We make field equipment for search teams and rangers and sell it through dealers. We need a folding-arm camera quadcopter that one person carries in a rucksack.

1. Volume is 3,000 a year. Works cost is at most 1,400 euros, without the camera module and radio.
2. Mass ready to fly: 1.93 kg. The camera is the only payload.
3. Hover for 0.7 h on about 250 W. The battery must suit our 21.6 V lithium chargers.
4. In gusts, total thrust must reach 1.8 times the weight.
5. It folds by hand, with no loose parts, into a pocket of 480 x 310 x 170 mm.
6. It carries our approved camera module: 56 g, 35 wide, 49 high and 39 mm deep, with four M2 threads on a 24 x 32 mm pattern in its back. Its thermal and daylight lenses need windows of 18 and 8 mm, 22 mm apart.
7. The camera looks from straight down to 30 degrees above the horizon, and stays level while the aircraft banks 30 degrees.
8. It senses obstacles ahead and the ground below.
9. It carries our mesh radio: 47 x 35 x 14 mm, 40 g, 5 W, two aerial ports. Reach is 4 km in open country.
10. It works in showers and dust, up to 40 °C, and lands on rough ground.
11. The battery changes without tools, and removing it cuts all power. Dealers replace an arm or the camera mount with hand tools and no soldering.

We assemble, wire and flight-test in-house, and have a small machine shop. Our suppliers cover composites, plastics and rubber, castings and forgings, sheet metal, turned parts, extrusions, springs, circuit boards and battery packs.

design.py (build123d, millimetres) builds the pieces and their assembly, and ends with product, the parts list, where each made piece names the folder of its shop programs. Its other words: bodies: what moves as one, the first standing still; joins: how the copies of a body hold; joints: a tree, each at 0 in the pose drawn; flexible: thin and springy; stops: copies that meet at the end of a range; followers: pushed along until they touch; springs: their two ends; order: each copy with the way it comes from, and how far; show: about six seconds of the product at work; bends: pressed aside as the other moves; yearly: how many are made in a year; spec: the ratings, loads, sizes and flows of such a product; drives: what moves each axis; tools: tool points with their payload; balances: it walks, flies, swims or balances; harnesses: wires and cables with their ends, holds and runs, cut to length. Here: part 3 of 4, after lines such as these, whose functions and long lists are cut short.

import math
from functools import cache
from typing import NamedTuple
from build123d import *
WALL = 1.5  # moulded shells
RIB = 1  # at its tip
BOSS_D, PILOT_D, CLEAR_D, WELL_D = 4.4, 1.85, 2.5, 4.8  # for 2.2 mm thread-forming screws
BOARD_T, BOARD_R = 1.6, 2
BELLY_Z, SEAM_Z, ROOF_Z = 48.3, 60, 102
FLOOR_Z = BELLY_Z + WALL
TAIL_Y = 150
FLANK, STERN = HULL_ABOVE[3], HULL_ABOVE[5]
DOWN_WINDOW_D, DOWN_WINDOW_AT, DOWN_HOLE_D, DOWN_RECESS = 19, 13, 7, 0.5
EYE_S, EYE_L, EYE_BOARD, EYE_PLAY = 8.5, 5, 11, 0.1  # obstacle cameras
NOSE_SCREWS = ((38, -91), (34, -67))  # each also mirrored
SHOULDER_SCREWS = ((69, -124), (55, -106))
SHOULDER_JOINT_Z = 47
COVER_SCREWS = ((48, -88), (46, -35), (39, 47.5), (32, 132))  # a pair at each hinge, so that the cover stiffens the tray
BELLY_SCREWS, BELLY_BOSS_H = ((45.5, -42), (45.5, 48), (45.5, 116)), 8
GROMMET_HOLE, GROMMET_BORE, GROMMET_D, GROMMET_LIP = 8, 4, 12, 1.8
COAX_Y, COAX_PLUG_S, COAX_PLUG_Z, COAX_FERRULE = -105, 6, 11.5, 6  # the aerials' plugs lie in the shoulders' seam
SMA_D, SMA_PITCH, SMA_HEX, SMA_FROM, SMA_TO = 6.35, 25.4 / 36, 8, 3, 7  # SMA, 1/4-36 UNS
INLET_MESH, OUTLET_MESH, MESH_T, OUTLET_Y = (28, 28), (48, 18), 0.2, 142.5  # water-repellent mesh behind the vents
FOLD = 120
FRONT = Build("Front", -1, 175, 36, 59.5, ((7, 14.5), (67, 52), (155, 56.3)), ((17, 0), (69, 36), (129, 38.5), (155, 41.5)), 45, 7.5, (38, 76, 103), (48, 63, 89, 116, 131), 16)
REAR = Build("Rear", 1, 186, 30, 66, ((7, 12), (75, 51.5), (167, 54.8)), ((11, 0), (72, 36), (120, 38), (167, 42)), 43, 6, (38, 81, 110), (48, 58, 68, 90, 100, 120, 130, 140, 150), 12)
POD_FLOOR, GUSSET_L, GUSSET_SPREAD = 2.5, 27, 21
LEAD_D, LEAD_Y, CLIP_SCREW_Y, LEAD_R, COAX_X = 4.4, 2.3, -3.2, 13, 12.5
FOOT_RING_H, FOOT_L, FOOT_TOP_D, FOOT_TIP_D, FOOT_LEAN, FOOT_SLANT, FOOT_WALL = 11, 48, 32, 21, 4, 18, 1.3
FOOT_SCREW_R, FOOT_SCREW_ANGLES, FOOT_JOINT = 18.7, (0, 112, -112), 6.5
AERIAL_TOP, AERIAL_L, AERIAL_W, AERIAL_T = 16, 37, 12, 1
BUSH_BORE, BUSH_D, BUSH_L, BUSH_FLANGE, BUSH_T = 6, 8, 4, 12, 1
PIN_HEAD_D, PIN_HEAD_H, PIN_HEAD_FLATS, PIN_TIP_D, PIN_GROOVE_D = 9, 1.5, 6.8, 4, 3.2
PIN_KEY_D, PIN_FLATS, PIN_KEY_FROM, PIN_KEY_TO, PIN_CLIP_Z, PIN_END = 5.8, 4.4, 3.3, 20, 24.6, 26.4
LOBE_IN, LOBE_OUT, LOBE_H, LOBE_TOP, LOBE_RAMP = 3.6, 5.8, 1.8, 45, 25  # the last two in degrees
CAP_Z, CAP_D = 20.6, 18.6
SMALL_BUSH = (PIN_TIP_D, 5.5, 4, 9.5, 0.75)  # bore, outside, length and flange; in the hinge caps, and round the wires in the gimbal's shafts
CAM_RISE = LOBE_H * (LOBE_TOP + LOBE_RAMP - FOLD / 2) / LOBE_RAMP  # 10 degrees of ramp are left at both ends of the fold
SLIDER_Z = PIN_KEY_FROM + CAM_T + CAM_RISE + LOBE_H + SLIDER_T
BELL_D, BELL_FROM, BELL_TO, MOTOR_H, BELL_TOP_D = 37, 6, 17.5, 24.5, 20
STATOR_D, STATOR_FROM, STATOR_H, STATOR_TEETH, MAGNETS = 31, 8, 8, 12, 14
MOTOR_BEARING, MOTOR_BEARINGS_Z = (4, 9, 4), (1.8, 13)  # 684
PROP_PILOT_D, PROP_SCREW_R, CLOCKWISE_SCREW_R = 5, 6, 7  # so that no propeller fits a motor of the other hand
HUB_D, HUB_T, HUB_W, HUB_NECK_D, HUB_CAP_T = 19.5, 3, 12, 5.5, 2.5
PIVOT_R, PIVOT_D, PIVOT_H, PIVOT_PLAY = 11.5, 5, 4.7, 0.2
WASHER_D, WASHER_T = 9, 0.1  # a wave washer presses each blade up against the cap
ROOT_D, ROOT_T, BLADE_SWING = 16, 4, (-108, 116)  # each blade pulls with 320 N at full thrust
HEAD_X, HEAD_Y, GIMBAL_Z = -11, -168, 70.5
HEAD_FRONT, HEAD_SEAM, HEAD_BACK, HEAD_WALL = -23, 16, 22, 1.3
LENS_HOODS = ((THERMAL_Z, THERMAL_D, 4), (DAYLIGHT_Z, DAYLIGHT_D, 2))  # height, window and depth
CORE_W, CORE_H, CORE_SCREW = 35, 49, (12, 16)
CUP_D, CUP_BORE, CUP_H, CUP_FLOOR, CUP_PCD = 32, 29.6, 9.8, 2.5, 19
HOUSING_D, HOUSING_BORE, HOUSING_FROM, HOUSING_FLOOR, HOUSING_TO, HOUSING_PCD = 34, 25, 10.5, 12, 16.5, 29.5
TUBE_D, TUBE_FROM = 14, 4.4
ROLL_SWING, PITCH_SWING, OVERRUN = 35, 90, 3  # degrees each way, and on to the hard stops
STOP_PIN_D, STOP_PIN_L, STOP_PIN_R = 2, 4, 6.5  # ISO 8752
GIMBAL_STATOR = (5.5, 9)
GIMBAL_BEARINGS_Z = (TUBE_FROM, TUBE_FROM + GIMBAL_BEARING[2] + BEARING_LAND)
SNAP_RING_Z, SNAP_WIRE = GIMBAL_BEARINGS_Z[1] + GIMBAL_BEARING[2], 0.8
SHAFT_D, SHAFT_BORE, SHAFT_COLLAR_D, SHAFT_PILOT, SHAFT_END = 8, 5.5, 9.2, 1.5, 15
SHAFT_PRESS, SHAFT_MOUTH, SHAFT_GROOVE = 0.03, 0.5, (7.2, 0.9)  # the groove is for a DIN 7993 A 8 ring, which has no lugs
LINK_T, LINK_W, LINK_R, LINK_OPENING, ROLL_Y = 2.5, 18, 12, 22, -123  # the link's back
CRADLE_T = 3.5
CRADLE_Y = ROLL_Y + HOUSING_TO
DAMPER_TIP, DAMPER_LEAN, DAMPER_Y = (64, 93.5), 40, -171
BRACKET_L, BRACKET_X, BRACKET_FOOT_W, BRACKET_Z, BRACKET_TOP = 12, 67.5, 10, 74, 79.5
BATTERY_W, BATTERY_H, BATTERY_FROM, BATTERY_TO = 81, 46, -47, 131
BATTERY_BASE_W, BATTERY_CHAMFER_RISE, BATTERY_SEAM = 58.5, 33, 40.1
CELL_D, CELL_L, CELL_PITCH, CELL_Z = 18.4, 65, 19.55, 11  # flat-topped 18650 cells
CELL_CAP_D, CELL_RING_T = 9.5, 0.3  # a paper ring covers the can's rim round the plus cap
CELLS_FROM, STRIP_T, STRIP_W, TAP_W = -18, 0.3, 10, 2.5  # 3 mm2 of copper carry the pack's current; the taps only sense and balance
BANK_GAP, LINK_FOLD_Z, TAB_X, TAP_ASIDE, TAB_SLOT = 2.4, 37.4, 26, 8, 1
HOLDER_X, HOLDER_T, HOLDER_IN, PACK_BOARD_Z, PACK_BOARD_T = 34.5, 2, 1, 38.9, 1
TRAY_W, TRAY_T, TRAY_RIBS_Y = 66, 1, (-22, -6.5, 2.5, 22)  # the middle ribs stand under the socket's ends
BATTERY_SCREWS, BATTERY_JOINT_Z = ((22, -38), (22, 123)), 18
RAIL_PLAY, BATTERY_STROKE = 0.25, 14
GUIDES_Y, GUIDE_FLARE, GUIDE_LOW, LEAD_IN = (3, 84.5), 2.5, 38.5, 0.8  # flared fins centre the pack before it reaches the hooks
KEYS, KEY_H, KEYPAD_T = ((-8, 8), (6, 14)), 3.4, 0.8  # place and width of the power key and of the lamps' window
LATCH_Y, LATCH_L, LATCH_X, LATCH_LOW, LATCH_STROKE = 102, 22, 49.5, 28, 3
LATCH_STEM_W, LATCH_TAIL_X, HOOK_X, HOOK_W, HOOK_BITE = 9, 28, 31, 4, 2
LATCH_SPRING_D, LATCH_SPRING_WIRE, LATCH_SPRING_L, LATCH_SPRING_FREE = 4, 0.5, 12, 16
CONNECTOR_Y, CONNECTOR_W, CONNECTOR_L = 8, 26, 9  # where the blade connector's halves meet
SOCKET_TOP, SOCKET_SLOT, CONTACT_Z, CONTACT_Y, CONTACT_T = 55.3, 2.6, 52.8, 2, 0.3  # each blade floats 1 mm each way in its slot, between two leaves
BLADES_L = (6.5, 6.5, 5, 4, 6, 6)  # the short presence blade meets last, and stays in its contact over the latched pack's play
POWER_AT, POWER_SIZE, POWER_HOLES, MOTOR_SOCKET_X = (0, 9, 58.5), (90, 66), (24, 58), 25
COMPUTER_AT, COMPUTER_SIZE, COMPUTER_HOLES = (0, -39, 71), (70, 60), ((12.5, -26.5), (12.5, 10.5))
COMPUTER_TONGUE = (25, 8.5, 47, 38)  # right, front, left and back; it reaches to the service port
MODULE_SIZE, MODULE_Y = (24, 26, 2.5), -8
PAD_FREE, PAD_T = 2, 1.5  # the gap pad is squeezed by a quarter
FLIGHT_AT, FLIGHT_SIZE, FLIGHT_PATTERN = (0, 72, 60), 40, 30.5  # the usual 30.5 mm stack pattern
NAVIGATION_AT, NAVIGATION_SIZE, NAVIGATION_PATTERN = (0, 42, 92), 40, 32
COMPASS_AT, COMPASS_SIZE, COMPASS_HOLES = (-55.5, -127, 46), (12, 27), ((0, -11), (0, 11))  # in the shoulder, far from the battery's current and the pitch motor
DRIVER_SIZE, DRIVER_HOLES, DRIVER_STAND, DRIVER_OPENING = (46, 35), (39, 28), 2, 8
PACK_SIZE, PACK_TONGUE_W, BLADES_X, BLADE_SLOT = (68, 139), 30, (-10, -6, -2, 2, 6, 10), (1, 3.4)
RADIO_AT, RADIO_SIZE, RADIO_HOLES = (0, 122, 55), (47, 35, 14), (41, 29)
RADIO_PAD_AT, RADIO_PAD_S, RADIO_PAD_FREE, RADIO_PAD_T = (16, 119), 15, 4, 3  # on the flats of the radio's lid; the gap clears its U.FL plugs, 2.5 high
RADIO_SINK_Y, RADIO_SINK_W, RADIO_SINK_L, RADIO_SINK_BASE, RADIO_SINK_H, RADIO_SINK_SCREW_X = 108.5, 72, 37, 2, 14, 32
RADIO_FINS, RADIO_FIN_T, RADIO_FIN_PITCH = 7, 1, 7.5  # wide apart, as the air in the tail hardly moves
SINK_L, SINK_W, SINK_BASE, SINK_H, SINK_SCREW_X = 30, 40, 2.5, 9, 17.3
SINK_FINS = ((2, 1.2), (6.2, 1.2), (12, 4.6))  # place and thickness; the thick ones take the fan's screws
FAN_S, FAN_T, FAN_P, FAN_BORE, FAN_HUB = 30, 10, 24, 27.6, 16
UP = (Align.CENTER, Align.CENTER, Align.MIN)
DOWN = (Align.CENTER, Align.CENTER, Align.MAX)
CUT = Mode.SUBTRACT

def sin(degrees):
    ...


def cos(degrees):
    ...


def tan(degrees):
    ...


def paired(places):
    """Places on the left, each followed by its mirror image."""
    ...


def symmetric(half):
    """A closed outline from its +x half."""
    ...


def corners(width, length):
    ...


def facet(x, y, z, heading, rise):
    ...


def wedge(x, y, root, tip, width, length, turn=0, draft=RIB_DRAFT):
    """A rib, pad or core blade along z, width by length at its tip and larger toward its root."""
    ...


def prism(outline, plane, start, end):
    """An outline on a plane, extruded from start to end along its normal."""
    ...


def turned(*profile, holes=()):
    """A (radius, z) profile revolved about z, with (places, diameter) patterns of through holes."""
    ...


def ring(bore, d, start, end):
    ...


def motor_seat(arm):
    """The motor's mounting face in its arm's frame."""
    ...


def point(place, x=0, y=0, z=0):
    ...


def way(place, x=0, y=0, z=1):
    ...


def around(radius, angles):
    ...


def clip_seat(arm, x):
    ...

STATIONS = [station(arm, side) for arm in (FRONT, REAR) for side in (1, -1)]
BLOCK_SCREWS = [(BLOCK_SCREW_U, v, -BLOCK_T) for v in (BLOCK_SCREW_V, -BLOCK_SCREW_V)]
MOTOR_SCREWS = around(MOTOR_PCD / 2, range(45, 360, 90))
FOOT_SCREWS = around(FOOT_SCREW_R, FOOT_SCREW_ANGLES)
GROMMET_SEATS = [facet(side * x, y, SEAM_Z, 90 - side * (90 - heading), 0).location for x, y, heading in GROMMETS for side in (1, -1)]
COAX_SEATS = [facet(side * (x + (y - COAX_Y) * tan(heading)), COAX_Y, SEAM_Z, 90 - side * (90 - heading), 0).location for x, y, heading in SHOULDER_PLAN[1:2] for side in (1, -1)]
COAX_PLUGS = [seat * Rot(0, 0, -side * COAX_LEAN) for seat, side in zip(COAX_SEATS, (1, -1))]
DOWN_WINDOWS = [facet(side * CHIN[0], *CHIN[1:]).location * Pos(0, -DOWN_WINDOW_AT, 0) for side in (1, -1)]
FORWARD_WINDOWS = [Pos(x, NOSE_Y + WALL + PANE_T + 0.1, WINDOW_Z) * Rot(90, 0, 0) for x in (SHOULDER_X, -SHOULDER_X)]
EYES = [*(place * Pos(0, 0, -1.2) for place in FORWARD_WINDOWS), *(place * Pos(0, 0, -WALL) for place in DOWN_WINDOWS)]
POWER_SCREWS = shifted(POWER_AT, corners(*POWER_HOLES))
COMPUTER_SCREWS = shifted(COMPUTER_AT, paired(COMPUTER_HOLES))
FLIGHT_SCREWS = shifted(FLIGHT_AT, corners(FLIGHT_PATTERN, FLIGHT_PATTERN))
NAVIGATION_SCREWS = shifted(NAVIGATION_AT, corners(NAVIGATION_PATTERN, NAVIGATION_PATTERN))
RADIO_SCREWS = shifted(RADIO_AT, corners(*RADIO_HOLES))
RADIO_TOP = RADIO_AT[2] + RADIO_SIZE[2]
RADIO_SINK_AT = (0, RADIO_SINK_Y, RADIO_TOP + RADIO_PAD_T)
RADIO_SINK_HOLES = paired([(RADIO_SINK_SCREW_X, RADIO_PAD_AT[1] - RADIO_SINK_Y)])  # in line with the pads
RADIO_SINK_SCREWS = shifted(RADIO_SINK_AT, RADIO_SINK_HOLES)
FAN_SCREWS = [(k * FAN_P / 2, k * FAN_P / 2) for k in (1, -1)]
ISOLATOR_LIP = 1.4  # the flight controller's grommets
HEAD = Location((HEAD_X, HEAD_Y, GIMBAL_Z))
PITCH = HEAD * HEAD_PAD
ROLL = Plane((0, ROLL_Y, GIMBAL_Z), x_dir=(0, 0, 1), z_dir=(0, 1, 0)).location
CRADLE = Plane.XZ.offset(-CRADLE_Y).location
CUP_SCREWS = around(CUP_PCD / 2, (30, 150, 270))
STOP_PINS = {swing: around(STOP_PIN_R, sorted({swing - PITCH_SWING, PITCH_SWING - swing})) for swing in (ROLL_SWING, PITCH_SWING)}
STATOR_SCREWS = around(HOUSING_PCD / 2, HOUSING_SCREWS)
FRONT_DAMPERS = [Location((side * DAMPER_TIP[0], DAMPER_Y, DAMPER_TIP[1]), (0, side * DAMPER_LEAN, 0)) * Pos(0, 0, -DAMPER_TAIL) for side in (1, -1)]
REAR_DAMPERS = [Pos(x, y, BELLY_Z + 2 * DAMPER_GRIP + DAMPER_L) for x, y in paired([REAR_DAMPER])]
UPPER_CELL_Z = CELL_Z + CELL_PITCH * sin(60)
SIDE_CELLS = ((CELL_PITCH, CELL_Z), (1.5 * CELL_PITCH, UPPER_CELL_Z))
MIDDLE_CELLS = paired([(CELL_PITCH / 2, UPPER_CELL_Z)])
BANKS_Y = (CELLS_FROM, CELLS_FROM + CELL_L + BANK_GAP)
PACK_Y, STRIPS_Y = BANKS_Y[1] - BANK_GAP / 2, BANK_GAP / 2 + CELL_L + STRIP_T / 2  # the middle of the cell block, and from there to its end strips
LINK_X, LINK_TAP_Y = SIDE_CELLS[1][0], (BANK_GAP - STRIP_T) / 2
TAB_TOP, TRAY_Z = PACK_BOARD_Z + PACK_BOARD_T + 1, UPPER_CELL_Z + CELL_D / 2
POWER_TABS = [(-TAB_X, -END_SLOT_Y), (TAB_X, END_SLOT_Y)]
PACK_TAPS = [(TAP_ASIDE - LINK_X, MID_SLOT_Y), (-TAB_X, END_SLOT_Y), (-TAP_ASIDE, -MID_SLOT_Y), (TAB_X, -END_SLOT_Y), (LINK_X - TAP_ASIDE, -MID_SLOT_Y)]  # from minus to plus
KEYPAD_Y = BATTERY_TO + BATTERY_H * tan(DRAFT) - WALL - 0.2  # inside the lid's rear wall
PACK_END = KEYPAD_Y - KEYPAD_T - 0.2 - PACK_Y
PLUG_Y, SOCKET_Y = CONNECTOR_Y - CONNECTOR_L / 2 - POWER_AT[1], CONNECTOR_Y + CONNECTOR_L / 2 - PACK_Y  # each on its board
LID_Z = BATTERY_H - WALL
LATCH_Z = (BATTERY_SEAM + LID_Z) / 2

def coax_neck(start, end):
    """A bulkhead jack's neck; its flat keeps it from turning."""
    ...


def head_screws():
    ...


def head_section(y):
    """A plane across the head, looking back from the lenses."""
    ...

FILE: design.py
@cache
def make_cell_holder():
    with BuildPart() as holder:
        with BuildSketch() as plan:
            Polygon(*symmetric(((27, WALL), (HOLDER_X, 13), (HOLDER_X, PACK_BOARD_Z))), align=None)
            with Locations(*paired(SIDE_CELLS), *MIDDLE_CELLS):
                Circle(CELL_D / 2 + 0.1, mode=CUT)
            with Locations(*paired([(CELL_PITCH, WALL)])):
                Rectangle(9, 6, mode=CUT)
            fillet([v for v in plan.vertices() if abs(v.X) > 34], 0.5)
            with Locations((0, CELL_Z)):
                Circle(CELL_D / 2 - 1.4, mode=CUT)
        extrude(amount=HOLDER_T)
    return holder.part


@cache
def make_board_tray():
    """Lies on a bank's upper cells, shields them from the board's solder joints, and bears a knock on the socket."""
    with BuildPart() as tray:
        with BuildSketch():
            RectangleRounded(TRAY_W, CELL_L - 2 * (HOLDER_IN + HOLDER_T) - 0.4, 2)
        extrude(amount=TRAY_T)
        add([wedge(0, y, TRAY_T, PACK_BOARD_Z - TRAY_Z, TRAY_W - 2, RIB) for y in TRAY_RIBS_Y])
    return tray.part


def strip_outline(runs, tabs):
    """Bands between cell centres, and tabs (x, width, top) that rise from the upper row."""
    left, right = min(x - width / 2 for x, width, _ in tabs), max(x + width / 2 for x, width, _ in tabs)
    with BuildSketch() as outline:
        for a, b in runs:
            SlotCenterPoint((Vector(a) + Vector(b)) / 2, b, STRIP_W)
        with Locations(((left + right) / 2, UPPER_CELL_Z)):
            Rectangle(right - left, STRIP_W)
        for x, width, top in tabs:
            with Locations((x, UPPER_CELL_Z)):
                Rectangle(width, top - UPPER_CELL_Z, align=(Align.CENTER, Align.MIN))
    return outline.sketch


def end_strip(runs, tab_w):
    with BuildPart() as strip:
        extrude(strip_outline(runs, [(TAB_X, tab_w, TAB_TOP)]), amount=STRIP_T / 2, both=True)
    return strip.part


def link_leaves(run, x):
    """The two halves of a link between the banks; the first has the tap."""
    neck = (x, STRIP_W, LINK_FOLD_Z)
    return strip_outline([run], [neck, (x - TAP_ASIDE, TAP_W, TAB_TOP)]), strip_outline([run], [neck])


def bank_link(run, x):
    """Laser-welded flat onto both banks as they lie top to top; folding it brings them end to end."""
    with BuildPart() as link:
        for leaf, side in zip(link_leaves(run, x), (1, -1)):
            extrude(Pos(0, 0, side * LINK_TAP_Y) * leaf, amount=STRIP_T / 2, both=True)
        with BuildSketch(Plane.XZ.offset(-LINK_FOLD_Z)):
            with Locations((x, LINK_TAP_Y)):
                Rectangle(STRIP_W, STRIP_T)
        revolve(axis=Axis((0, LINK_FOLD_Z, 0), (-1, 0, 0)), revolution_arc=180)
    return link.part


@cache
def make_side_strip():
    return end_strip([SIDE_CELLS], STRIP_W)


@cache
def make_side_link():
    return bank_link(SIDE_CELLS, LINK_X)


@cache
def make_middle_link():
    return bank_link(MIDDLE_CELLS, 0)


@cache
def make_bridge_strip():
    return end_strip([SIDE_CELLS, (MIDDLE_CELLS[1], SIDE_CELLS[1])], TAP_W)


# ================================================================ bare boards and heat sinks
def bare_board(width, length, holes=(), hole_d=2.4, thickness=BOARD_T, opening=0, slots=(), tongue=None):
    with BuildPart() as board:
        with BuildSketch() as plan:
            Rectangle(width, length)
            if tongue:
                with Locations(tongue[:2]):
                    Rectangle(tongue[2] - tongue[0], tongue[3] - tongue[1], align=Align.MIN)
            fillet(plan.vertices(), BOARD_R)
            if holes:
                with Locations(*holes):
                    Circle(hole_d / 2, mode=CUT)
            if opening:
                Circle(opening / 2, mode=CUT)
            for places, size in slots:
                with Locations(*places):
                    SlotOverall(max(size), min(size), rotation=90 * (size[0] < size[1]), mode=CUT)
        extrude(amount=thickness)
    return board.part


@cache
def make_power_board():
    return bare_board(*POWER_SIZE, corners(*POWER_HOLES), slots=[([(x, PLUG_Y) for x in BLADES_X], BLADE_SLOT)])


@cache
def make_computer_board():
    return bare_board(*COMPUTER_SIZE, paired((*COMPUTER_HOLES, (SINK_SCREW_X, MODULE_Y))), tongue=COMPUTER_TONGUE)


@cache
def make_flight_controller():
    return bare_board(FLIGHT_SIZE, FLIGHT_SIZE, corners(FLIGHT_PATTERN, FLIGHT_PATTERN), 4)


@cache
def make_navigation_board():
    return bare_board(NAVIGATION_SIZE, NAVIGATION_SIZE, corners(NAVIGATION_PATTERN, NAVIGATION_PATTERN))


@cache
def make_compass_board():
    return bare_board(*COMPASS_SIZE, COMPASS_HOLES)


@cache
def make_gimbal_board():
    return bare_board(*DRIVER_SIZE, corners(*DRIVER_HOLES), opening=DRIVER_OPENING)


@cache
def make_pack_board():
    slots = [(POWER_TABS, (STRIP_W + TAB_SLOT, TAB_SLOT)), (PACK_TAPS, (TAP_W + TAB_SLOT, TAB_SLOT)), ([(x, SOCKET_Y) for x in BLADES_X], BLADE_SLOT)]
    return bare_board(*PACK_SIZE, thickness=PACK_BOARD_T, slots=slots, tongue=(-PACK_TONGUE_W / 2, 0, PACK_TONGUE_W / 2, PACK_END))


@cache
def make_aerial():
    return bare_board(AERIAL_W, AERIAL_L, thickness=AERIAL_T)


@cache
def sink_profile():
    with BuildSketch() as profile:
        Rectangle(SINK_W, SINK_BASE, align=(Align.CENTER, Align.MIN))
        for x, thickness in paired(SINK_FINS):
            with Locations((x, 0)):
                Rectangle(thickness, SINK_H, align=(Align.CENTER, Align.MIN))
        fillet(profile.vertices(), 0.5)
    return profile.sketch


@cache
def make_heat_sink():
    with BuildPart() as sink:
        with BuildSketch(Plane.XZ):
            add(sink_profile())
        extrude(amount=SINK_L / 2, both=True)
        for places, d in ((paired([(SINK_SCREW_X, 0)]), 2), (FAN_SCREWS, 2.5)):
            with Locations(*places):
                Hole(d / 2)
    return sink.part


@cache
def radio_sink_profile():
    with BuildSketch() as profile:
        Rectangle(RADIO_SINK_W, RADIO_SINK_BASE, align=(Align.CENTER, Align.MIN))
        with GridLocations(RADIO_FIN_PITCH, 0, RADIO_FINS, 1):
            Rectangle(RADIO_FIN_T, RADIO_SINK_H, align=(Align.CENTER, Align.MIN))
        fillet(profile.vertices(), 0.4)
    return profile.sketch


@cache
def make_radio_sink():
    """Its flanges are screwed to two posts of the chassis, which set the squeeze of the radio's gap pads."""
    with BuildPart() as sink:
        with BuildSketch(Plane.XZ):
            add(radio_sink_profile())
        extrude(amount=RADIO_SINK_L / 2, both=True)
        with Locations(*RADIO_SINK_HOLES):
            Hole(CLEAR_D / 2)
    return sink.part


# ================================================================ bought parts
HEADS = {"TAPPING": (1.9, 0.83), "ISO7045": (2, 0.8), "ISO7380": (1.9, 0.55), "ISO4762": (1.8, 1), "ISO10642": (2.24, 0)}  # across and high, in diameters

@cache
def make_screw(standard, d, length):
    r, high = HEADS[standard][0] * d / 2, HEADS[standard][1] * d
    tip = [(0.1 * d, -length), (d / 2, 0.8 * d - length)] if standard == "TAPPING" else [(0.38 * d, -length), (d / 2, 0.12 * d - length)]
    head = {"ISO10642": [(d / 2, d / 2 - r), (r, 0)], "ISO4762": [(d / 2, 0), (r, 0), (r, 0.9 * high), (0.92 * r, high)],
            "ISO7380": [(d / 2, 0), (r, 0), (r, 0.15 * high), (0.8 * r, 0.65 * high), (0.5 * r, high)]}
    with BuildPart() as screw:
        add(turned((0, -length), *tip, *head.get(standard, [(d / 2, 0), (r, 0), (r, 0.5 * high), (0.65 * r, high)]), (0, high)))
        with BuildSketch(Plane.XY.offset(high)):
            if standard in head:
                RegularPolygon(0.35 * d, 6, major_radius=False)
            else:
                Rectangle(d, 0.25 * d)
                Rectangle(0.25 * d, d)
        extrude(amount=-0.42 * d, mode=CUT)
    return screw.part


@cache
def make_insert():
    return ring(2.5, 3.5, -4, 0)


@cache
def make_spacer():
    return ring(2.2, 4, 0, MODULE_SIZE[2] + PAD_T)


def open_ring(bore, d, thickness, mouth):
    with BuildPart() as clip:
        add(ring(bore, d, 0, thickness))
        add(prism(((0, -mouth / 2), (d, -mouth), (d, mouth), (0, mouth / 2)), Plane.XY, 0, thickness), mode=CUT)
    return clip.part


@cache
def make_e_clip():
    return open_ring(PIN_GROOVE_D, 7, 0.6, 2.4)


@cache
def make_circlip():
    with BuildPart() as wire:
        with BuildSketch(Plane.XZ):
            with Locations(((SHAFT_GROOVE[0] + SNAP_WIRE) / 2, SNAP_WIRE / 2)):
                Circle(SNAP_WIRE / 2)
        revolve(axis=Axis.Z, revolution_arc=330)
    return wire.part


@cache
def make_stop_pin():
    with BuildPart() as pin:
        add(ring(STOP_PIN_D - 0.8, STOP_PIN_D, 0, STOP_PIN_L))
        Box(STOP_PIN_D, 0.2, STOP_PIN_L, align=(Align.MIN, Align.CENTER, Align.MIN), mode=CUT)
    return pin.part


@cache
def make_blade_washer():
    """Three waves, 1 mm high when free, as fitted under the blade."""
    wave = (PIVOT_H - ROOT_T - WASHER_T) / 2
    rims = [Edge.make_spline([(d / 2 * cos(a), d / 2 * sin(a), wave * (1 + cos(3 * a))) for a in range(0, 360, 10)], periodic=True) for d in (PIVOT_D + PIVOT_PLAY, WASHER_D)]
    with BuildPart() as washer:
        extrude(Face.make_surface_from_curves(*rims), amount=WASHER_T, dir=(0, 0, 1))
    return washer.part


def flanged_bush(bore, d, length, flange, thickness):
    """As fitted: it is sold oversize, and presses into a bore of its nominal size."""
    with BuildPart() as bush:
        with Locations((0, 0, thickness - length)):
            Cylinder(d / 2, length, align=UP)
        chamfer(bush.edges().filter_by(GeomType.CIRCLE).sort_by(Axis.Z)[0], 0.5, 0.5 * tan(30), reference=bush.faces().filter_by(GeomType.CYLINDER)[0])
        Cylinder(flange / 2, thickness, align=UP)
        Cylinder(bore / 2, 3 * length, mode=CUT)
        rims = bush.edges().filter_by(GeomType.CIRCLE).group_by(Axis.Z)[-1].sort_by(SortBy.RADIUS)
        chamfer(rims[0], 0.3 * thickness)
        fillet(rims[-1], 0.2 * thickness)
    return bush.part


@cache
def make_hinge_bush():
    return flanged_bush(BUSH_BORE, BUSH_D, BUSH_L, BUSH_FLANGE, BUSH_T)


@cache
def make_small_bush():
    return flanged_bush(*SMALL_BUSH)


def grommet(bore, hole, d, panel, lip):
    with BuildPart() as rubber:
        add([ring(bore, d, 0, lip), ring(bore, hole, -panel, 0), ring(bore, d, -panel - lip, -panel)])
        fillet(rubber.edges().filter_by(GeomType.CIRCLE).group_by(SortBy.RADIUS)[-1], 0.4 * lip)
    return rubber.part


@cache
def make_lead_grommet():
    return grommet(GROMMET_BORE, GROMMET_HOLE, GROMMET_D, WALL, GROMMET_LIP)


def coupling_nut(start, end):
    return prism(around(SMA_HEX / 2 / cos(30), range(0, 360, 60)), Plane.XY, start, end)


@cache
def make_coax_socket():
    """A bulkhead jack; z = 0 is the wall's outside."""
    flange = -WALL - 0.1
    with BuildPart() as jack:
        add([ring(4.6, SMA_D, 1, SMA_TO), coupling_nut(0, 1.8), coax_neck(flange, 0), coupling_nut(flange - 1.6, flange), turned((0, -2), (1.2, -2), (1.2, -5), (0, -5))])
    return jack.part


@cache
def make_coax_plug():
    """A right-angle plug; its cable leaves along y."""
    with BuildPart() as plug:
        add(coupling_nut(SMA_FROM, COAX_PLUG_Z - COAX_PLUG_S / 2))
        Cylinder(SMA_D / 2, SMA_TO, align=UP, mode=CUT)
        with Locations(Location((0, 0, COAX_PLUG_Z), (-90, 0, 0))):
            Box(COAX_PLUG_S, COAX_PLUG_S, COAX_PLUG_S)
            Cylinder(1.3, COAX_FERRULE, align=UP)
    return plug.part


@cache
def make_isolator():
    return grommet(2.2, 4, 6, BOARD_T, ISOLATOR_LIP)


@cache
def make_inner_ring(bore, d, width):
    return ring(bore, bore + 0.32 * (d - bore), 0, width)


@cache
def make_outer_ring(bore, d, width):
    inner, lip = (bore + 0.32 * (d - bore)) / 2 + 0.02, d / 2 - 0.16 * (d - bore)
    return turned((inner, 0.3), (lip, 0.3), (lip, 0), (d / 2 - 0.15, 0), (d / 2, 0.15), (d / 2, width - 0.15), (d / 2 - 0.15, width), (lip, width), (lip, width - 0.3), (inner, width - 0.3))


def stator(bore, d, start, end, overhang):
    """A laminated star with a coil on each tooth."""
    high = end - start
    with BuildPart() as star:
        add([ring(bore, 0.6 * d + 0.5, start, end), ring(d - 2, d, start, end)])
        with Locations((0, 0, start + high / 2)):
            with PolarLocations(d / 2, STATOR_TEETH, 180 / STATOR_TEETH):
                Box(3, 1.4, high, mode=CUT)
            with PolarLocations(0.385 * d, STATOR_TEETH):
                Box(0.2 * d, 0.06 * d, high)
                Box(0.13 * d, 0.145 * d, high + 2 * overhang)
    return star.part


def magnet_ring(bore, d, start, end):
    """A steel band lined with magnets."""
    with BuildPart() as band:
        add(ring(bore, d, start, end))
        with PolarLocations(bore / 2, MAGNETS):
            Box(0.6 * (d - bore), 1.2, 3 * end, mode=CUT)
    return band.part


@cache
def make_motor_base():
    seat, top = MOTOR_BEARING[1] / 2, MOTOR_BEARINGS_Z[1] + MOTOR_BEARING[2]
    with BuildPart() as base:
        add(turned((seat, 0), (BELL_D / 2 - 1, 0), (BELL_D / 2, 1), (BELL_D / 2, BELL_FROM - 0.5), (BELL_D / 2 - 1, BELL_FROM - 0.5), (BELL_D / 2 - 1, 4.5), (6.5, 4.5),
                   (6.5, STATOR_FROM), (5.5, STATOR_FROM), (5.5, top), (seat, top), (seat, MOTOR_BEARINGS_Z[1]), (seat - 0.6, MOTOR_BEARINGS_Z[1]),
                   (seat - 0.6, MOTOR_BEARINGS_Z[0] + MOTOR_BEARING[2]), (seat, MOTOR_BEARINGS_Z[0] + MOTOR_BEARING[2])))
        with Locations(*MOTOR_SCREWS):
            Cylinder(1.5, 4.2, align=UP, mode=CUT)
    return base.part


@cache
def make_motor_stator():
    return stator(11, STATOR_D, STATOR_FROM, STATOR_FROM + STATOR_H, 1.5)


@cache
def make_motor_magnets():
    return magnet_ring(STATOR_D + 0.6, BELL_D, BELL_FROM, BELL_TO)


@cache
def make_motor_bell(screw_r=PROP_SCREW_R):
    r, top, shaft, shoulder = BELL_D / 2, BELL_TOP_D / 2, MOTOR_BEARING[0] / 2, MOTOR_BEARINGS_Z[1] + MOTOR_BEARING[2]
    clip = MOTOR_BEARINGS_Z[0]
    with BuildPart() as bell:
        add(turned((0, 0.3), (shaft, 0.3), (shaft, clip - 0.65), (1.6, clip - 0.65), (1.6, clip), (shaft, clip), (shaft, shoulder), (shaft + 0.7, shoulder), (shaft + 0.7, MOTOR_H - 4.5),
                   (top - 0.5, MOTOR_H - 4.5), (top, MOTOR_H - 1.6), (r - 2.5, BELL_TO), (r, BELL_TO), (r - 0.3, BELL_TO + 0.6), (r - 3.6, BELL_TO + 3.2), (r - 4.2, BELL_TO + 3.2),
                   (r - 4.4, BELL_TO + 4), (top + 1.5, MOTOR_H - 0.4), (top, MOTOR_H), (PROP_PILOT_D / 2, MOTOR_H), (PROP_PILOT_D / 2, MOTOR_H + 1.4),
                   (PROP_PILOT_D / 2 - 0.4, MOTOR_H + 1.8), (0, MOTOR_H + 1.8)))
        with Locations((0, screw_r, MOTOR_H), (0, -screw_r, MOTOR_H)):
            Cylinder(1.5, 4.5, align=DOWN, mode=CUT)
    return bell.part


@cache
def make_gimbal_stator():
    return stator(TUBE_D + 0.04, 26, *GIMBAL_STATOR, 0.9)


@cache
def make_gimbal_magnets():
    return magnet_ring(26.6, CUP_BORE - 0.06, GIMBAL_STATOR[0] - 0.5, GIMBAL_STATOR[1] + 0.5)


@cache
def make_encoder_ring():
    return ring(SHAFT_D + 0.04, 11, SNAP_RING_Z + SHAFT_GROOVE[1], SHAFT_END - 0.1)


@cache
def make_encoder_head():
    with BuildPart() as head:
        add(ring(13, HOUSING_BORE - 1, HOUSING_FLOOR, HOUSING_FLOOR + 0.8))
        add(prism(((0, 0), (-20, 16), (-20, -16)), Plane.XY, 0, HOUSING_TO), mode=Mode.INTERSECT)
        with Locations((-8.2, 0, HOUSING_FLOOR + 0.8)):
            Box(3, 3, 1.6, align=UP)
    return head.part


@cache
def make_camera_core():
    """Thermal and daylight cameras on one frame; z = 0 bears on the head's lid, and the lenses look along -z."""
    depth = HEAD_BACK - HEAD_FRONT - 2 * HEAD_WALL
    with BuildPart() as core:
        with BuildSketch():
            RectangleRounded(CORE_W, 42, 4)
            RectangleRounded(14, CORE_H, 2)
        extrude(amount=-7)
        for (y, d, hood), side in zip(LENS_HOODS, (21, 15)):
            with Locations((0, y)):
                Box(side, side + 3, depth - 16, align=DOWN)
                Cylinder(d / 2 + 1, depth - hood - 1.5, align=DOWN)
        with Locations(*corners(2 * CORE_SCREW[0], 2 * CORE_SCREW[1])):
            Cylinder(1, 5, align=DOWN, mode=CUT)
    return core.part


def slab(width, length, high, radius=0.5):
    with BuildPart() as block:
        with BuildSketch():
            RectangleRounded(width, length, radius)
        extrude(amount=high)
    return block.part


@cache
def make_lens_window(d):
    return turned((0, 0), (d / 2, 0), (d / 2, 1), (0, 1))


@cache
def make_obstacle_camera():
    """z = 0 is the front of its body; it looks along +z."""
    with BuildPart() as camera:
        Box(EYE_S, EYE_S, EYE_L, align=DOWN)
        add(turned((0, 0), (3.3, 0), (3.3, 0.9), (2, 0.9), (1.2, 0.4), (0, 0.6)))
        add(Pos(0, 0, -EYE_L - 1) * slab(EYE_BOARD, EYE_BOARD, 1))
    return camera.part


@cache
def make_computer_module():
    return slab(*MODULE_SIZE)


@cache
def make_thermal_pad():
    return slab(20, 20, PAD_FREE, 1)


@cache
def make_radio_pad():
    return slab(RADIO_PAD_S, RADIO_PAD_S, RADIO_PAD_FREE, 1)


@cache
def make_patch_antenna():
    return slab(25, 25, 4, 2)


@cache
def make_radio():
    with BuildPart() as radio:
        add(slab(*RADIO_SIZE, 2))
        with Locations(*[(x, y, WALL) for x, y in corners(*RADIO_HOLES)]):
            Box(7, 7, RADIO_SIZE[2], align=UP, mode=CUT)
            Hole(CLEAR_D / 2)
        with Locations(*[(k * 4, 0, RADIO_SIZE[2]) for k in range(-2, 3)]):
            Box(2.4, RADIO_SIZE[1], 3.5, align=DOWN, mode=CUT)
    return radio.part


@cache
def make_battery_plug():
    with BuildPart() as plug:
        add(Pos(0, -CONNECTOR_L / 2 - 0.25, POWER_AT[2] - 8) * slab(CONNECTOR_W, CONNECTOR_L - 0.5, 8))
        for x, length in zip(BLADES_X, BLADES_L):
            add(Pos(x, 0, CONTACT_Z) * prism(symmetric(((0.3, -1), (0.3, length - 0.5), (0.1, length))), Plane.XY, -2, 2))
    return plug.part


@cache
def make_battery_socket():
    foot = PACK_BOARD_Z + PACK_BOARD_T
    with BuildPart() as socket:
        add(Pos(0, CONNECTOR_L / 2, foot) * slab(CONNECTOR_W, CONNECTOR_L, SOCKET_TOP - foot, 1))
        chamfer(socket.edges().group_by(Axis.Z)[-1], LEAD_IN)
        with Locations(*[(x, 0, 0) for x in BLADES_X]):
            add(prism(symmetric(((SOCKET_SLOT / 2 + 0.4, 0), (SOCKET_SLOT / 2, 0.6), (SOCKET_SLOT / 2, CONNECTOR_L - 1))), Plane.XY, CONTACT_Z - 3, SOCKET_TOP), mode=CUT)
            add(make_socket_contact(), mode=CUT)
    return socket.part


@cache
def make_socket_contact():
    """A fork with a flared mouth, drawn as it stands without a blade, and its solder tail."""
    back = CONNECTOR_L - 1
    leaf = ((0.7, back - CONTACT_T), (0.15, CONTACT_Y), (0.7, 0.7))
    fork = ((0, back - CONTACT_T), *leaf, *((x + CONTACT_T, y) for x, y in leaf[:0:-1]), (leaf[0][0] + CONTACT_T, back), (0, back))
    tail_y, tail_z = (CONNECTOR_L / 2 - 1.3, CONNECTOR_L / 2 + 1.3), PACK_BOARD_Z - 0.5
    tail = ((tail_y[0], tail_z), (tail_y[1], tail_z), (tail_y[1], LID_Z - 3), (back + 0.5, LID_Z), (back + 0.5, CONTACT_Z + 1), (back - 0.1, CONTACT_Z + 1),
            (back - 0.1, CONTACT_Z - 3), (tail_y[0], CONTACT_Z - 3))
    with BuildPart() as contact:
        add(prism(fork, Plane.XY, CONTACT_Z - 2.9, CONTACT_Z + 1.6))
        mirror(about=Plane.YZ)
        add(prism(tail, Plane.YZ, -0.4, 0.4))
    return contact.part


@cache
def make_cell():
    r, rim = CELL_D / 2, CELL_L - CELL_RING_T
    return turned((0, 0), (r - 0.4, 0), (r, 0.5), (r, rim - 0.5), (r - 0.4, rim), (CELL_CAP_D / 2, rim), (CELL_CAP_D / 2, CELL_L), (0, CELL_L))


@cache
def make_cell_ring():
    return ring(CELL_CAP_D + 1, CELL_D - 0.4, CELL_L - CELL_RING_T, CELL_L)


@cache
def make_fan_frame():
    with BuildPart() as frame:
        add(slab(FAN_S, FAN_S, FAN_T, 2.5))
        Hole(FAN_BORE / 2)
        Cylinder(FAN_HUB / 2, 1.8, align=UP)
        with PolarLocations((FAN_HUB + FAN_BORE) / 4, 3, 90):
            Box((FAN_BORE - FAN_HUB) / 2 + 1, 3.4, 1.8, align=UP)
        Cylinder(1.5, FAN_T - 2, align=UP)
        with Locations(*corners(FAN_P, FAN_P)):
            Hole(1.6)
    return frame.part


@cache
def make_fan_rotor():
    low, high = 2.2, FAN_T - 0.5
    with BuildPart() as rotor:
        with PolarLocations((FAN_HUB + FAN_BORE) / 4 - 0.5, 7):
            with Locations(Location((0, 0, (low + high) / 2), (50, 0, 0))):
                Box(8, 7.5, 0.7)
        add(ring(3.06, FAN_BORE - 1, low, high), mode=Mode.INTERSECT)
        add(turned((1.53, low), (FAN_HUB / 2, low), (FAN_HUB / 2, high), (0, high), (0, FAN_T - 2), (1.53, FAN_T - 2)))
    return rotor.part


# ================================================================ every copy's place, and the order of assembly
PLACES, BODIES = {}, {"frame": []}
JOINS, JOINTS, STOPS, FOLLOWERS, SPRINGS, DRIVES = [], [], [], [], [], []
FLIP, ABOVE, BELOW = Rot(180, 0, 0), [0, 0, 1], [0, 0, -1]


def put(piece, places=Location(), body="frame", join=None, to=None):
    """Sets copies of a piece on a body, joined to another copy if so told, and gives their names."""
    names = []
    for place in [places] if isinstance(places, Location) else places:
        PLACES.setdefault(piece, []).append(place)
        names.append(f"{piece}-{len(PLACES[piece])}")
    BODIES.setdefault(body, []).extend(names)
    JOINS.extend([name, to, join] for name in names if join)
    return names


def step(copies, come_from=ABOVE, travel=60, **more):
    return {"put": copies, "from": come_from, "travel": travel, **more}


def screwed(piece, places, body="frame", travel=60):
    """A step that drives screws along their own axis."""
    return step(put(piece, places, body), way(places[0]), travel)


def pattern(place, places, z=0, turn=Location()):
    return [place * Pos(x, y, z) * turn for x, y in places]


def upright(places, z, turn=Location()):
    return pattern(Location(), places, z, turn)


def joint(name, kind, on, place, axis=(0, 0, 1), **more):
    JOINTS.append({"name": name, "type": kind, "on": on, "moves": name, "at": point(place), "axis": way(place, *axis), **more})


def stowed(s, turn):
    """A propeller with both blades folded to one side, along its arm: inward (1) or outward (-1)."""
    name = s.name.lower()
    return {f"{name} rotor": s.hand * (90 - PROP_ANGLES[s.name]), f"{name} blade 1": 90 * s.hand * turn, f"{name} blade 2": -90 * s.hand * turn}


PROP_ANGLES = {"Front left": -34, "Front right": 34, "Rear left": -30, "Rear right": 30}  # from each arm's line


def arm_module(s):
    """An arm with its motor and hinge. Two screws hold it; its plug lies under the top cover."""
    name, seat, front = s.name.lower(), s.place * motor_seat(s.arm), s.arm is FRONT
    fold, rotor, lift = f"{name} fold", f"{name} rotor", f"{name} cam"
    arm = put(f"{s.name} arm", s.place, fold)
    base, stator_, bell = put("Motor base", seat, fold), put("Motor stator", seat, fold), put("Motor bell" if s.hand > 0 else "Clockwise motor bell", seat * Rot(0, 0, PROP_ANGLES[s.name]), rotor)
    magnets, bearings = put("Motor magnets", seat, rotor), [seat * Pos(0, 0, z) for z in MOTOR_BEARINGS_Z]
    motor = [*base, *stator_, *bell, *magnets, *put("Motor bearing outer", bearings, fold), *put("Motor bearing inner", bearings, rotor),
             *put("Motor clip", seat * Pos(0, 0, MOTOR_BEARINGS_Z[0] - 0.6), rotor)]
    steps = [{"put": arm}, step(put("Hinge bush", s.place * FLIP, fold, "press", arm[0]), BELOW),
             step(motor, way(seat)), screwed("Motor screw", pattern(seat, MOTOR_SCREWS, -POD_FLOOR, FLIP), fold)]
    block = put("Hinge block", s.block)
    pin = put("Hinge pin", s.block * Pos(0, 0, BUSH_T), "frame", "press", block[0])
    fixed, slider = put("Fixed cam", s.block * Pos(0, 0, BUSH_T + PIN_KEY_FROM)), put("Sliding cam", s.place * Pos(0, 0, SLIDER_Z) * FLIP, lift)
    spring, cap = put("Hinge spring", s.place * Pos(0, 0, SLIDER_Z), fold), put("Hinge cap", s.place * Pos(0, 0, CAP_Z), fold, "press", arm[0])
    cams = slider + fixed
    ahead, behind = (next(t for t in STATIONS if t.side == s.side and t.arm is build) for build in (FRONT, REAR))
    first = {**stowed(behind, 1), **stowed(ahead, -1), **({f"{behind.name.lower()} fold": FOLD} if front else {})}
    joint(fold, "hinge", "frame", s.place, (0, 0, s.hand), range=[0, FOLD], holds_by=cams, after=first)
    joint(lift, "slide", fold, s.place, range=[-CAM_RISE, LOBE_H - CAM_RISE])
    joint(rotor, "hinge", fold, seat, (0, 0, s.hand))
    FOLLOWERS.append({"joint": lift, "between": cams, "toward": -1})
    STOPS.extend({"joint": fold, "at": at, "between": [arm[0], block[0]]} for at in (0, FOLD))
    SPRINGS.append({"copy": spring[0], "from": [lift, point(s.place, z=SLIDER_Z)], "to": [fold, point(s.place, z=CAP_Z)]})
    DRIVES.append({"joint": rotor, "by": [stator_[0], magnets[0]], "rated": 0.12, "peak": 0.2, "speed": 54000})  # unloaded; the 10 A limit holds its propeller to 7800 rpm
    return [{"group": f"{name} module", "steps": [
        {"put": block}, step(pin, BELOW), {"group": f"{name} arm", "steps": steps}, step([f"@{name} arm"]), step(fixed), step(slider), step(spring),
        {"group": f"{name} cap", "steps": [{"put": cap}, step(put("Cap bush", s.place * Pos(0, 0, PIN_CLIP_Z - SMALL_BUSH[-1]), fold, "press", cap[0]))]}, step([f"@{name} cap"]),
        step(put("Hinge clip", s.place * Pos(0, 0, PIN_CLIP_Z), "frame", "snap", pin[0]), way(s.place, -1, 0, 0), 15)]},
        step([f"@{name} module"], way(s.block, 1, 0, 0)),
        screwed(f"{s.arm.name} module screw", [s.block * Pos(u, v, -s.arm.screw) * FLIP for u, v, _ in BLOCK_SCREWS])]


def arm_clips(s):
    return [s.place * clip_seat(s.arm, x) * Rot(0, 0, 90 - 90 * s.hand) for x in s.arm.clips]


def aerial_place(s):
    return s.place * motor_seat(s.arm) * Plane((-FOOT_LEAN - AERIAL_T / 2, 0, -AERIAL_TOP - AERIAL_L / 2), x_dir=(0, 1, 0), z_dir=(1, 0, 0)).location


def arm_fittings(s):
    """What closes over an arm's leads: its clips and, in front, the foot with its aerial."""
    name, seat, steps = s.name.lower(), s.place * motor_seat(s.arm), []
    fold = f"{name} fold"
    for clip in arm_clips(s):
        steps += [step(put("Lead clip", clip, fold), way(clip, z=-1), 20), screwed("Tapping screw", [clip * Pos(0, CLIP_SCREW_Y, -1.4) * FLIP], fold, 20)]
    if s.arm is FRONT:
        foot = put("Foot", seat, fold)
        steps += [{"group": f"{name} foot", "steps": [{"put": foot}, step(put("Aerial", aerial_place(s), fold, "glue", foot[0]), way(seat))]},
                  step([f"@{name} foot"], way(seat, z=-1), 30), screwed("Tapping screw", pattern(seat, FOOT_SCREWS, -FOOT_JOINT - WALL, FLIP), fold)]
    return steps


def propeller(s):
    """Built and balanced as a unit; two screws, reached past the cap, hold it on the motor."""
    name, place = s.name.lower(), s.place * motor_seat(s.arm) * Location((0, 0, MOTOR_H), (0, 0, PROP_ANGLES[s.name]))
    rotor, washers, blades = f"{name} rotor", [], []
    hub, screw_r = ("Propeller hub", PROP_SCREW_R) if s.hand > 0 else ("Clockwise hub", CLOCKWISE_SCREW_R)
    for k in (1, 2):
        ear = place * Rot(0, 0, 180 * (k - 1)) * Pos(PIVOT_R, 0, HUB_T)
        root = ear * Pos(0, 0, PIVOT_H - ROOT_T / 2)
        washers += put("Blade washer", ear, rotor)
        blades += put("Anticlockwise blade" if s.hand > 0 else "Clockwise blade", root, f"{name} blade {k}")
        joint(f"{name} blade {k}", "hinge", rotor, root, (0, 0, s.hand), range=list(BLADE_SWING), holds_by=[washers[-1], blades[-1]])
    steps = [{"put": put(hub, place, rotor)}, step(washers, way(place)), step(blades, way(place)), step(put("Hub cap", place * Pos(0, 0, HUB_T + PIVOT_H), rotor), way(place)),
             screwed("Blade screw", pattern(place, paired([(PIVOT_R, 0)]), HUB_T + PIVOT_H + HUB_CAP_T), rotor)]
    return [{"group": f"{name} propeller", "steps": steps}, step([f"@{name} propeller"], way(place)), screwed("Motor screw", pattern(place, around(screw_r, (90, -90)), HUB_T), rotor)]


def gimbal_motor(place, fixed, turning, swing):
    """One direct-drive joint, built up from the face that it turns."""
    out, cup, housing = way(place), put("Rotor cup", place, turning), put("Stator housing", place, fixed)
    shaft, magnets = put("Gimbal shaft", place, turning, "press", cup[0]), put("Gimbal magnets", place, turning, "glue", cup[0])
    stator_, pins = put("Gimbal stator", place, fixed, "glue", housing[0]), put("Stop pin", pattern(place, STOP_PINS[swing]), turning, "press", cup[0])
    bearings = [step(put("Gimbal bearing outer", seat, fixed, "glue", housing[0]) + put("Gimbal bearing inner", seat, turning, "glue", shaft[0]), way(place, z=side), 20)
                for seat, side in zip((place * Pos(0, 0, z) for z in GIMBAL_BEARINGS_Z), (-1, 1))]
    joint(turning, "hinge", fixed, place, range=[-swing, swing])
    DRIVES.append({"joint": turning, "by": stator_ + magnets, "rated": 0.025, "peak": 0.04, "speed": 150})
    return [{"group": f"{turning} rotor", "steps": [{"put": cup}, step(shaft, out, 20), step(pins, out, 20), step(magnets, out, 20),
                                                    step(put("Wire bush", place * Pos(0, 0, -SHAFT_PILOT) * FLIP, turning, "press", shaft[0]), way(place, z=-1), 20)]},
            step([f"@{turning} rotor"], out, 20),
            screwed("Cup screw", pattern(place, CUP_SCREWS, CUP_FLOOR), turning, 25),
            {"group": f"{turning} stator", "steps": [{"put": housing}, step(stator_, way(place, z=-1), 20), *bearings,
                                                     step(put("Encoder head", place * Rot(0, 0, 60), fixed, "glue", housing[0]), out, 20)]},
            step([f"@{turning} stator"], out, 20), step(put("Shaft circlip", place * Pos(0, 0, SNAP_RING_Z), turning, "snap", shaft[0]), out, 20),
            step(put("Encoder ring", place, turning, "glue", shaft[0]), out, 20)]


CORE = HEAD * head_section(HEAD_BACK - HEAD_WALL).location
GIMBAL_BOARD = Pos(0, CRADLE_Y + CRADLE_T + DRIVER_STAND, GIMBAL_Z) * head_section(0).location


def gimbal():
    back, left = [0, 1, 0], [1, 0, 0]
    shell, behind_face = put("Head shell", HEAD, "pitch"), HEAD * head_section(HEAD_FRONT + HEAD_WALL).location
    bezel = put("Lens bezel", behind_face, "pitch", "glue", shell[0])
    windows = [put(name, behind_face * Pos(0, y, depth), "pitch", "glue", bezel[0])[0] for name, (y, d, depth) in zip(("Thermal window", "Daylight window"), LENS_HOODS)]
    yoke = [{"put": put("Roll link", body="roll")}, *gimbal_motor(ROLL, "frame", "roll", ROLL_SWING)]
    head = [{"put": shell}, step(bezel, back), step(windows, back), *gimbal_motor(PITCH, "roll", "pitch", PITCH_SWING),
            {"group": "camera", "steps": [{"put": put("Head lid", HEAD, "pitch")}, step(put("Camera core", CORE, "pitch"), [0, -1, 0]),
                                          screwed("Cup screw", pattern(CORE, corners(2 * CORE_SCREW[0], 2 * CORE_SCREW[1]), HEAD_WALL), "pitch")]},
            step(["@camera"], back), screwed("Head screw", pattern(HEAD * head_section(HEAD_SEAM + 2).location, head_screws()), "pitch")]
    cradle = put("Gimbal cradle", CRADLE)
    steps = [*yoke, {"group": "head", "steps": head}, step(["@head"], [-1, 0, 0]), step(put("Link cap", PITCH * Pos(0, 0, HOUSING_TO + LINK_T), "roll"), left),
             screwed("Link screw", pattern(PITCH, STATOR_SCREWS, HOUSING_TO + LINK_T + 1.2), "roll"),
             step(cradle, back, 90), screwed("Link screw", pattern(ROLL, STATOR_SCREWS, HOUSING_TO + CRADLE_T)),
             step(put("Gimbal board", GIMBAL_BOARD), back), screwed("Tapping screw", pattern(GIMBAL_BOARD, corners(*DRIVER_HOLES), BOARD_T))]
    steps += [step(put("Damper", place, "frame", "snap", cradle[0]), way(place, z=side), 30) for places, side in ((FRONT_DAMPERS, 1), (REAR_DAMPERS, -1)) for place in places]
    for k, side in enumerate((1, -1)):
        steps += [step(put("Damper bracket", Location((side * BRACKET_X, DAMPER_Y, 0), (0, 0, 90 - 90 * side)), "frame", "snap", f"Damper-{k + 1}"), way(FRONT_DAMPERS[k]), 20)]
        JOINS.append([f"Damper-{k + 3}", "Chassis-1", "snap"])
    return [{"group": "gimbal", "steps": steps}, {"put": ["@gimbal"], "path": [[0, -16, 0], [0, 0, 70]]},
            screwed("Gimbal screw", upright(paired([(BRACKET_X, DAMPER_Y)]), BRACKET_TOP))]


def nose():
    pan = put("Nose pan")[0]
    steps = [{"put": [pan]}, step(put("Forward window", FORWARD_WINDOWS, "frame", "glue", pan))]
    steps += [step(put("Lower window", place * Pos(0, 0, -DOWN_RECESS), "frame", "glue", pan), way(place)) for place in DOWN_WINDOWS]
    steps += [step(put("Obstacle camera", EYES, "frame", "glue", pan)), step(put("Compass board", Pos(COMPASS_AT), "frame", "glue", pan)), step(put("Coax socket", COAX_SEATS))]
    return [{"group": "nose", "steps": steps}, step(["@nose"], BELOW), screwed("Tapping screw", upright(paired(NOSE_SCREWS), FLOOR_Z))]


def shoulder_lids():
    lids = put("Left shoulder lid") + put("Right shoulder lid")
    inserts = [put("Insert", Pos(x, DAMPER_Y, BRACKET_Z), "frame", "press", lid)[0] for x, lid in zip((BRACKET_X, -BRACKET_X), lids)]  # knurled, and set with heat
    return [step(lids), step(inserts), screwed("Tapping screw", upright(paired(SHOULDER_SCREWS), SHOULDER_JOINT_Z + WALL)),
            *(screwed("Coax plug", [seat], travel=6) for seat in COAX_PLUGS)]


MODULE = Pos(COMPUTER_AT) * Pos(0, MODULE_Y, BOARD_T)
SINK = MODULE * Pos(0, 0, MODULE_SIZE[2] + PAD_T)
FAN = SINK * Pos(0, 0, SINK_H)
NAVIGATION = Pos(NAVIGATION_AT) * Location((0, 0, BOARD_T), (0, 180, 0))


def electronics():
    power, computer, spacers = put("Power board", Pos(POWER_AT)), put("Computer board", Pos(COMPUTER_AT)), paired([(SINK_SCREW_X, 0)])
    flight, sink, fan = put("Flight controller", Pos(FLIGHT_AT)), put("Heat sink", SINK), put("Fan frame", FAN) + put("Fan rotor", FAN, "fan")
    joint("fan", "hinge", "frame", FAN)
    DRIVES.append({"joint": "fan", "by": fan, "rated": 0.0004, "peak": 0.0008, "speed": 51000})
    return [{"group": "power", "steps": [{"put": power}, step(put("Battery plug", Pos(0, CONNECTOR_Y, 0), "frame", "solder", power[0]), BELOW)]}, step(["@power"]),
            screwed("Tapping screw", upright(POWER_SCREWS, POWER_AT[2] + BOARD_T)),
            {"group": "flight", "steps": [{"put": flight}, step(put("Isolator", upright(FLIGHT_SCREWS, FLIGHT_AT[2] + BOARD_T), "frame", "snap", flight[0]))]}, step(["@flight"]),
            screwed("Long tapping screw", upright(FLIGHT_SCREWS, FLIGHT_AT[2] + BOARD_T + ISOLATOR_LIP)),
            step(put("Radio", Pos(RADIO_AT))), screwed("Tapping screw", upright(RADIO_SCREWS, RADIO_AT[2] + WALL)),
            *(k for s in STATIONS for k in arm_module(s)), step(put("Lead grommet", GROMMET_SEATS)), *(k for s in STATIONS for k in arm_fittings(s)),
            {"group": "computer", "steps": [
                {"put": computer}, step(put("Computer module", MODULE, "frame", "solder", computer[0])),
                step(put("Thermal pad", MODULE * Pos(0, 0, MODULE_SIZE[2]), "frame", "glue", sink[0])), step(put("Spacer", pattern(MODULE, spacers))), step(sink),
                screwed("Link screw", pattern(MODULE, spacers, -BOARD_T, FLIP)), step(fan), screwed("Fan screw", pattern(FAN, FAN_SCREWS, FAN_T))]},
            step(["@computer"]), screwed("Tapping screw", upright(COMPUTER_SCREWS, COMPUTER_AT[2] + BOARD_T))]


def radio_cooling():
    """It goes on once the radio's lead and both aerial pigtails are plugged in."""
    return [step(put("Radio pad", upright(paired([RADIO_PAD_AT]), RADIO_TOP), "frame", "glue", "Radio-1")), step(put("Radio sink", Pos(RADIO_SINK_AT))),
            screwed("Tapping screw", upright(RADIO_SINK_SCREWS, RADIO_SINK_AT[2] + RADIO_SINK_BASE))]

def covers():
    cover, board = put("Top cover"), put("Navigation board", NAVIGATION)
    inlet = put("Inlet mesh", Pos(0, COMPUTER_AT[1] + MODULE_Y, ROOF_Z - WALL - MESH_T), "frame", "glue", cover[0])
    stern = facet(*STERN).location * Pos(0, (TAIL_Y - OUTLET_Y - WALL * cos(STERN[4])) / sin(STERN[4]), -WALL - MESH_T)
    roof = [{"put": cover}, step(inlet, BELOW), step(put("Outlet mesh", stern, "frame", "glue", cover[0]), BELOW), step(put("Port bung", Location(), "frame", "snap", cover[0]), [1, 0, 0])]
    return [{"group": "roof", "steps": roof},
            {"group": "cover", "steps": [{"put": board}, step(put("Patch antenna", Pos(NAVIGATION_AT) * Pos(0, 0, BOARD_T), "frame", "solder", board[0])), step(["@roof"]),
                                         screwed("Tapping screw", upright(NAVIGATION_SCREWS, NAVIGATION_AT[2], FLIP))]},
            step(["@cover"]), screwed("Tapping screw", upright(paired(COVER_SCREWS), SEAM_Z + WALL)),
            step(put("Belly plate"), BELOW), screwed("Long tapping screw", upright(paired(BELLY_SCREWS), BATTERY_H + RAIL_PLAY, FLIP))]


def battery():
    """Six pairs of cells in series: back along the right side, forward through the middle, and back along the left."""
    def across(y, hand=1):
        return Location((0, y, 0), (90, 90 - 90 * hand, 0))

    back, ahead, body = [0, 1, 0], [0, -1, 0], "battery"
    tub, board = put("Battery tub", body=body), put("Pack board", Pos(0, PACK_Y, PACK_BOARD_Z), body)
    pairs, banks, trays = {}, [], []
    for bank, y in enumerate(BANKS_Y):
        holders, rings = put("Cell holder", [across(y + HOLDER_IN + HOLDER_T), across(y + CELL_L - HOLDER_IN)], body, "glue", tub[0]), {}
        for hand, centres in ((-1, paired(SIDE_CELLS)[1::2]), (0, MIDDLE_CELLS), (1, SIDE_CELLS)):
            places = [Location((x, y + CELL_L * (not hand), z), (-90 if hand else 90, 0, 0)) for x, z in centres]
            pairs[bank, hand] = put("Cell", places, body)
            rings[hand] = [put("Cell ring", place, body, "glue", cell)[0] for place, cell in zip(places, pairs[bank, hand])]
        cells = [cell for hand in (-1, 0, 1) for cell in pairs[bank, hand]]
        JOINS.extend([cell, holder, "glue"] for cell in cells for holder in holders)
        banks.append([{"put": holders[:1]}, step(cells, back, 70), step(holders[1:], back), step(rings[-1] + rings[1], back), step(rings[0], ahead)])
        trays += put("Board tray", Pos(0, y + CELL_L / 2, TRAY_Z), body, "glue", board[0])
    strips = []
    for plane, kinds in enumerate(((("Side strip", -1), ("Bridge strip", 1)), (("Side link", -1), ("Middle link", 0), ("Side link", 1)), (("Bridge strip", -1), ("Side strip", 1)))):
        strips.append([])
        for kind, hand in kinds:
            strips[-1] += put(kind, across(PACK_Y + (plane - 1) * STRIPS_Y, hand or 1), body, "solder", board[0])
            JOINS.extend([strips[-1][-1], cell, "weld"] for (bank, column), cells in pairs.items() for cell in cells
                         if bank in (plane - 1, plane) and (column == hand or kind == "Bridge strip" and column == 0))
    connector = put("Battery socket", Pos(0, CONNECTOR_Y, 0), body, "solder", board[0]) + put("Socket contact", [Pos(x, CONNECTOR_Y, 0) for x in BLADES_X], body)
    lid, latches, keys = put("Battery lid", body=body), [], Location((0, KEYPAD_Y, BATTERY_SEAM + KEY_H / 2 + 0.15), (-90, 0, 0))
    joint(body, "slide", "frame", Pos(0, CONNECTOR_Y, BATTERY_H), (0, 1, 0), range=[0, BATTERY_STROKE], lifted=True,
          after={"left latch": LATCH_STROKE, "right latch": LATCH_STROKE})  # at the stroke's end the pack comes off downward
    STOPS.extend({"joint": body, "at": at, "between": pair} for at, pair in ((0, [lid[0], "Belly plate-1"]), (BATTERY_STROKE, ["Battery socket-1", "Chassis-1"])))
    for name, side in (("left latch", 1), ("right latch", -1)):
        place = Location((0, LATCH_Y, LATCH_Z), (0, 0, 90 - 90 * side))
        latch, spring = put("Battery latch", place, name), put("Latch spring", place * Location((LATCH_TAIL_X - LATCH_SPRING_L, 0, 0), (0, 90, 0)), body)
        joint(name, "slide", body, place * Pos(LATCH_TAIL_X, 0, 0), (-1, 0, 0), range=[0, LATCH_STROKE])
        STOPS.extend({"joint": name, "at": at, "between": latch + lid} for at in (0, LATCH_STROKE))
        SPRINGS.append({"copy": spring[0], "from": [body, point(place, LATCH_TAIL_X - LATCH_SPRING_L)], "to": [name, point(place, LATCH_TAIL_X)]})
        latches += [{"group": name, "steps": [{"put": latch}, step(spring, way(place, -1, 0, 0), 20)]}, step([f"@{name}"], BELOW)]
    return [{"group": "cells", "steps": [*banks[0], step(strips[0], ahead), step(strips[1], back), {"group": "rear bank", "steps": banks[1]}, step(["@rear bank"], back),
                                         step(strips[2], back), step(trays), {"group": "pack board", "steps": [{"put": board}, step(connector)]}, step(["@pack board"])]},
            {"group": "battery lid", "steps": [{"put": lid}, *latches, step(put("Keypad", keys, body), BELOW)]},
            {"put": tub}, step(["@cells"]), step(["@battery lid"]), screwed("Tapping screw", upright(paired(BATTERY_SCREWS), BATTERY_JOINT_Z + WALL), body)]


AIRCRAFT = [{"put": put("Chassis")}, *nose(), *electronics(), *radio_cooling(), *shoulder_lids(), *gimbal(), *covers(), *(k for s in STATIONS for k in propeller(s))]
ORDER = [*battery(), {"group": "aircraft", "steps": AIRCRAFT},
         {"put": ["@aircraft"], "path": [[0, -BATTERY_STROKE, 0], [0, 0, 30]], "aside": {"Battery latch-1": [-LATCH_STROKE, 0, 0], "Battery latch-2": [LATCH_STROKE, 0, 0]}}]

# ================================================================ wiring
FLIGHT_PINS = ("+12V", "GND", "M1", "M2", "M3", "M4", "PACK_DATA")
FEED_PINS = ("+12V", "GND")
LINK_PINS = ("FLIGHT_TX", "FLIGHT_RX", "GND")
NAVIGATION_PINS = ("+3V3", "GNSS_RX", "GNSS_TX", "GND")
COMPASS_PINS = ("+3V3", "COMPASS_SCL", "COMPASS_SDA", "GND")
RADIO_PINS = ("+5V", "+5V", "RADIO_DM", "RADIO_DP", "GND", "GND")
FAN_PINS = ("+5V", "FAN")
GIMBAL_PINS = ("+12V", "+12V", "CORE_DM", "CORE_DP", "GIMBAL_TX", "GIMBAL_RX", "GND", "GND")
CORE_PINS = ("+5V", "CORE_DM", "CORE_DP", "GND", "SCL", "SDA")
SCREENED = ("CORE_DM", "CORE_DP", "SCL", "SDA")
BLADE_PINS = ("GND", "GND", "PACK_DATA", "PRESENT", "VBAT", "VBAT")  # aircraft and charger tie PRESENT to VBAT


def phases(motor):
    return [f"{motor}_{phase}" for phase in "UVW"]


def encoder_pins(axis):
    return "+3V3", f"{axis}_ANGLE", "GND"


def eye_pins(k):
    return "+5V", f"EYE{k}_DM", f"EYE{k}_DP", "GND"
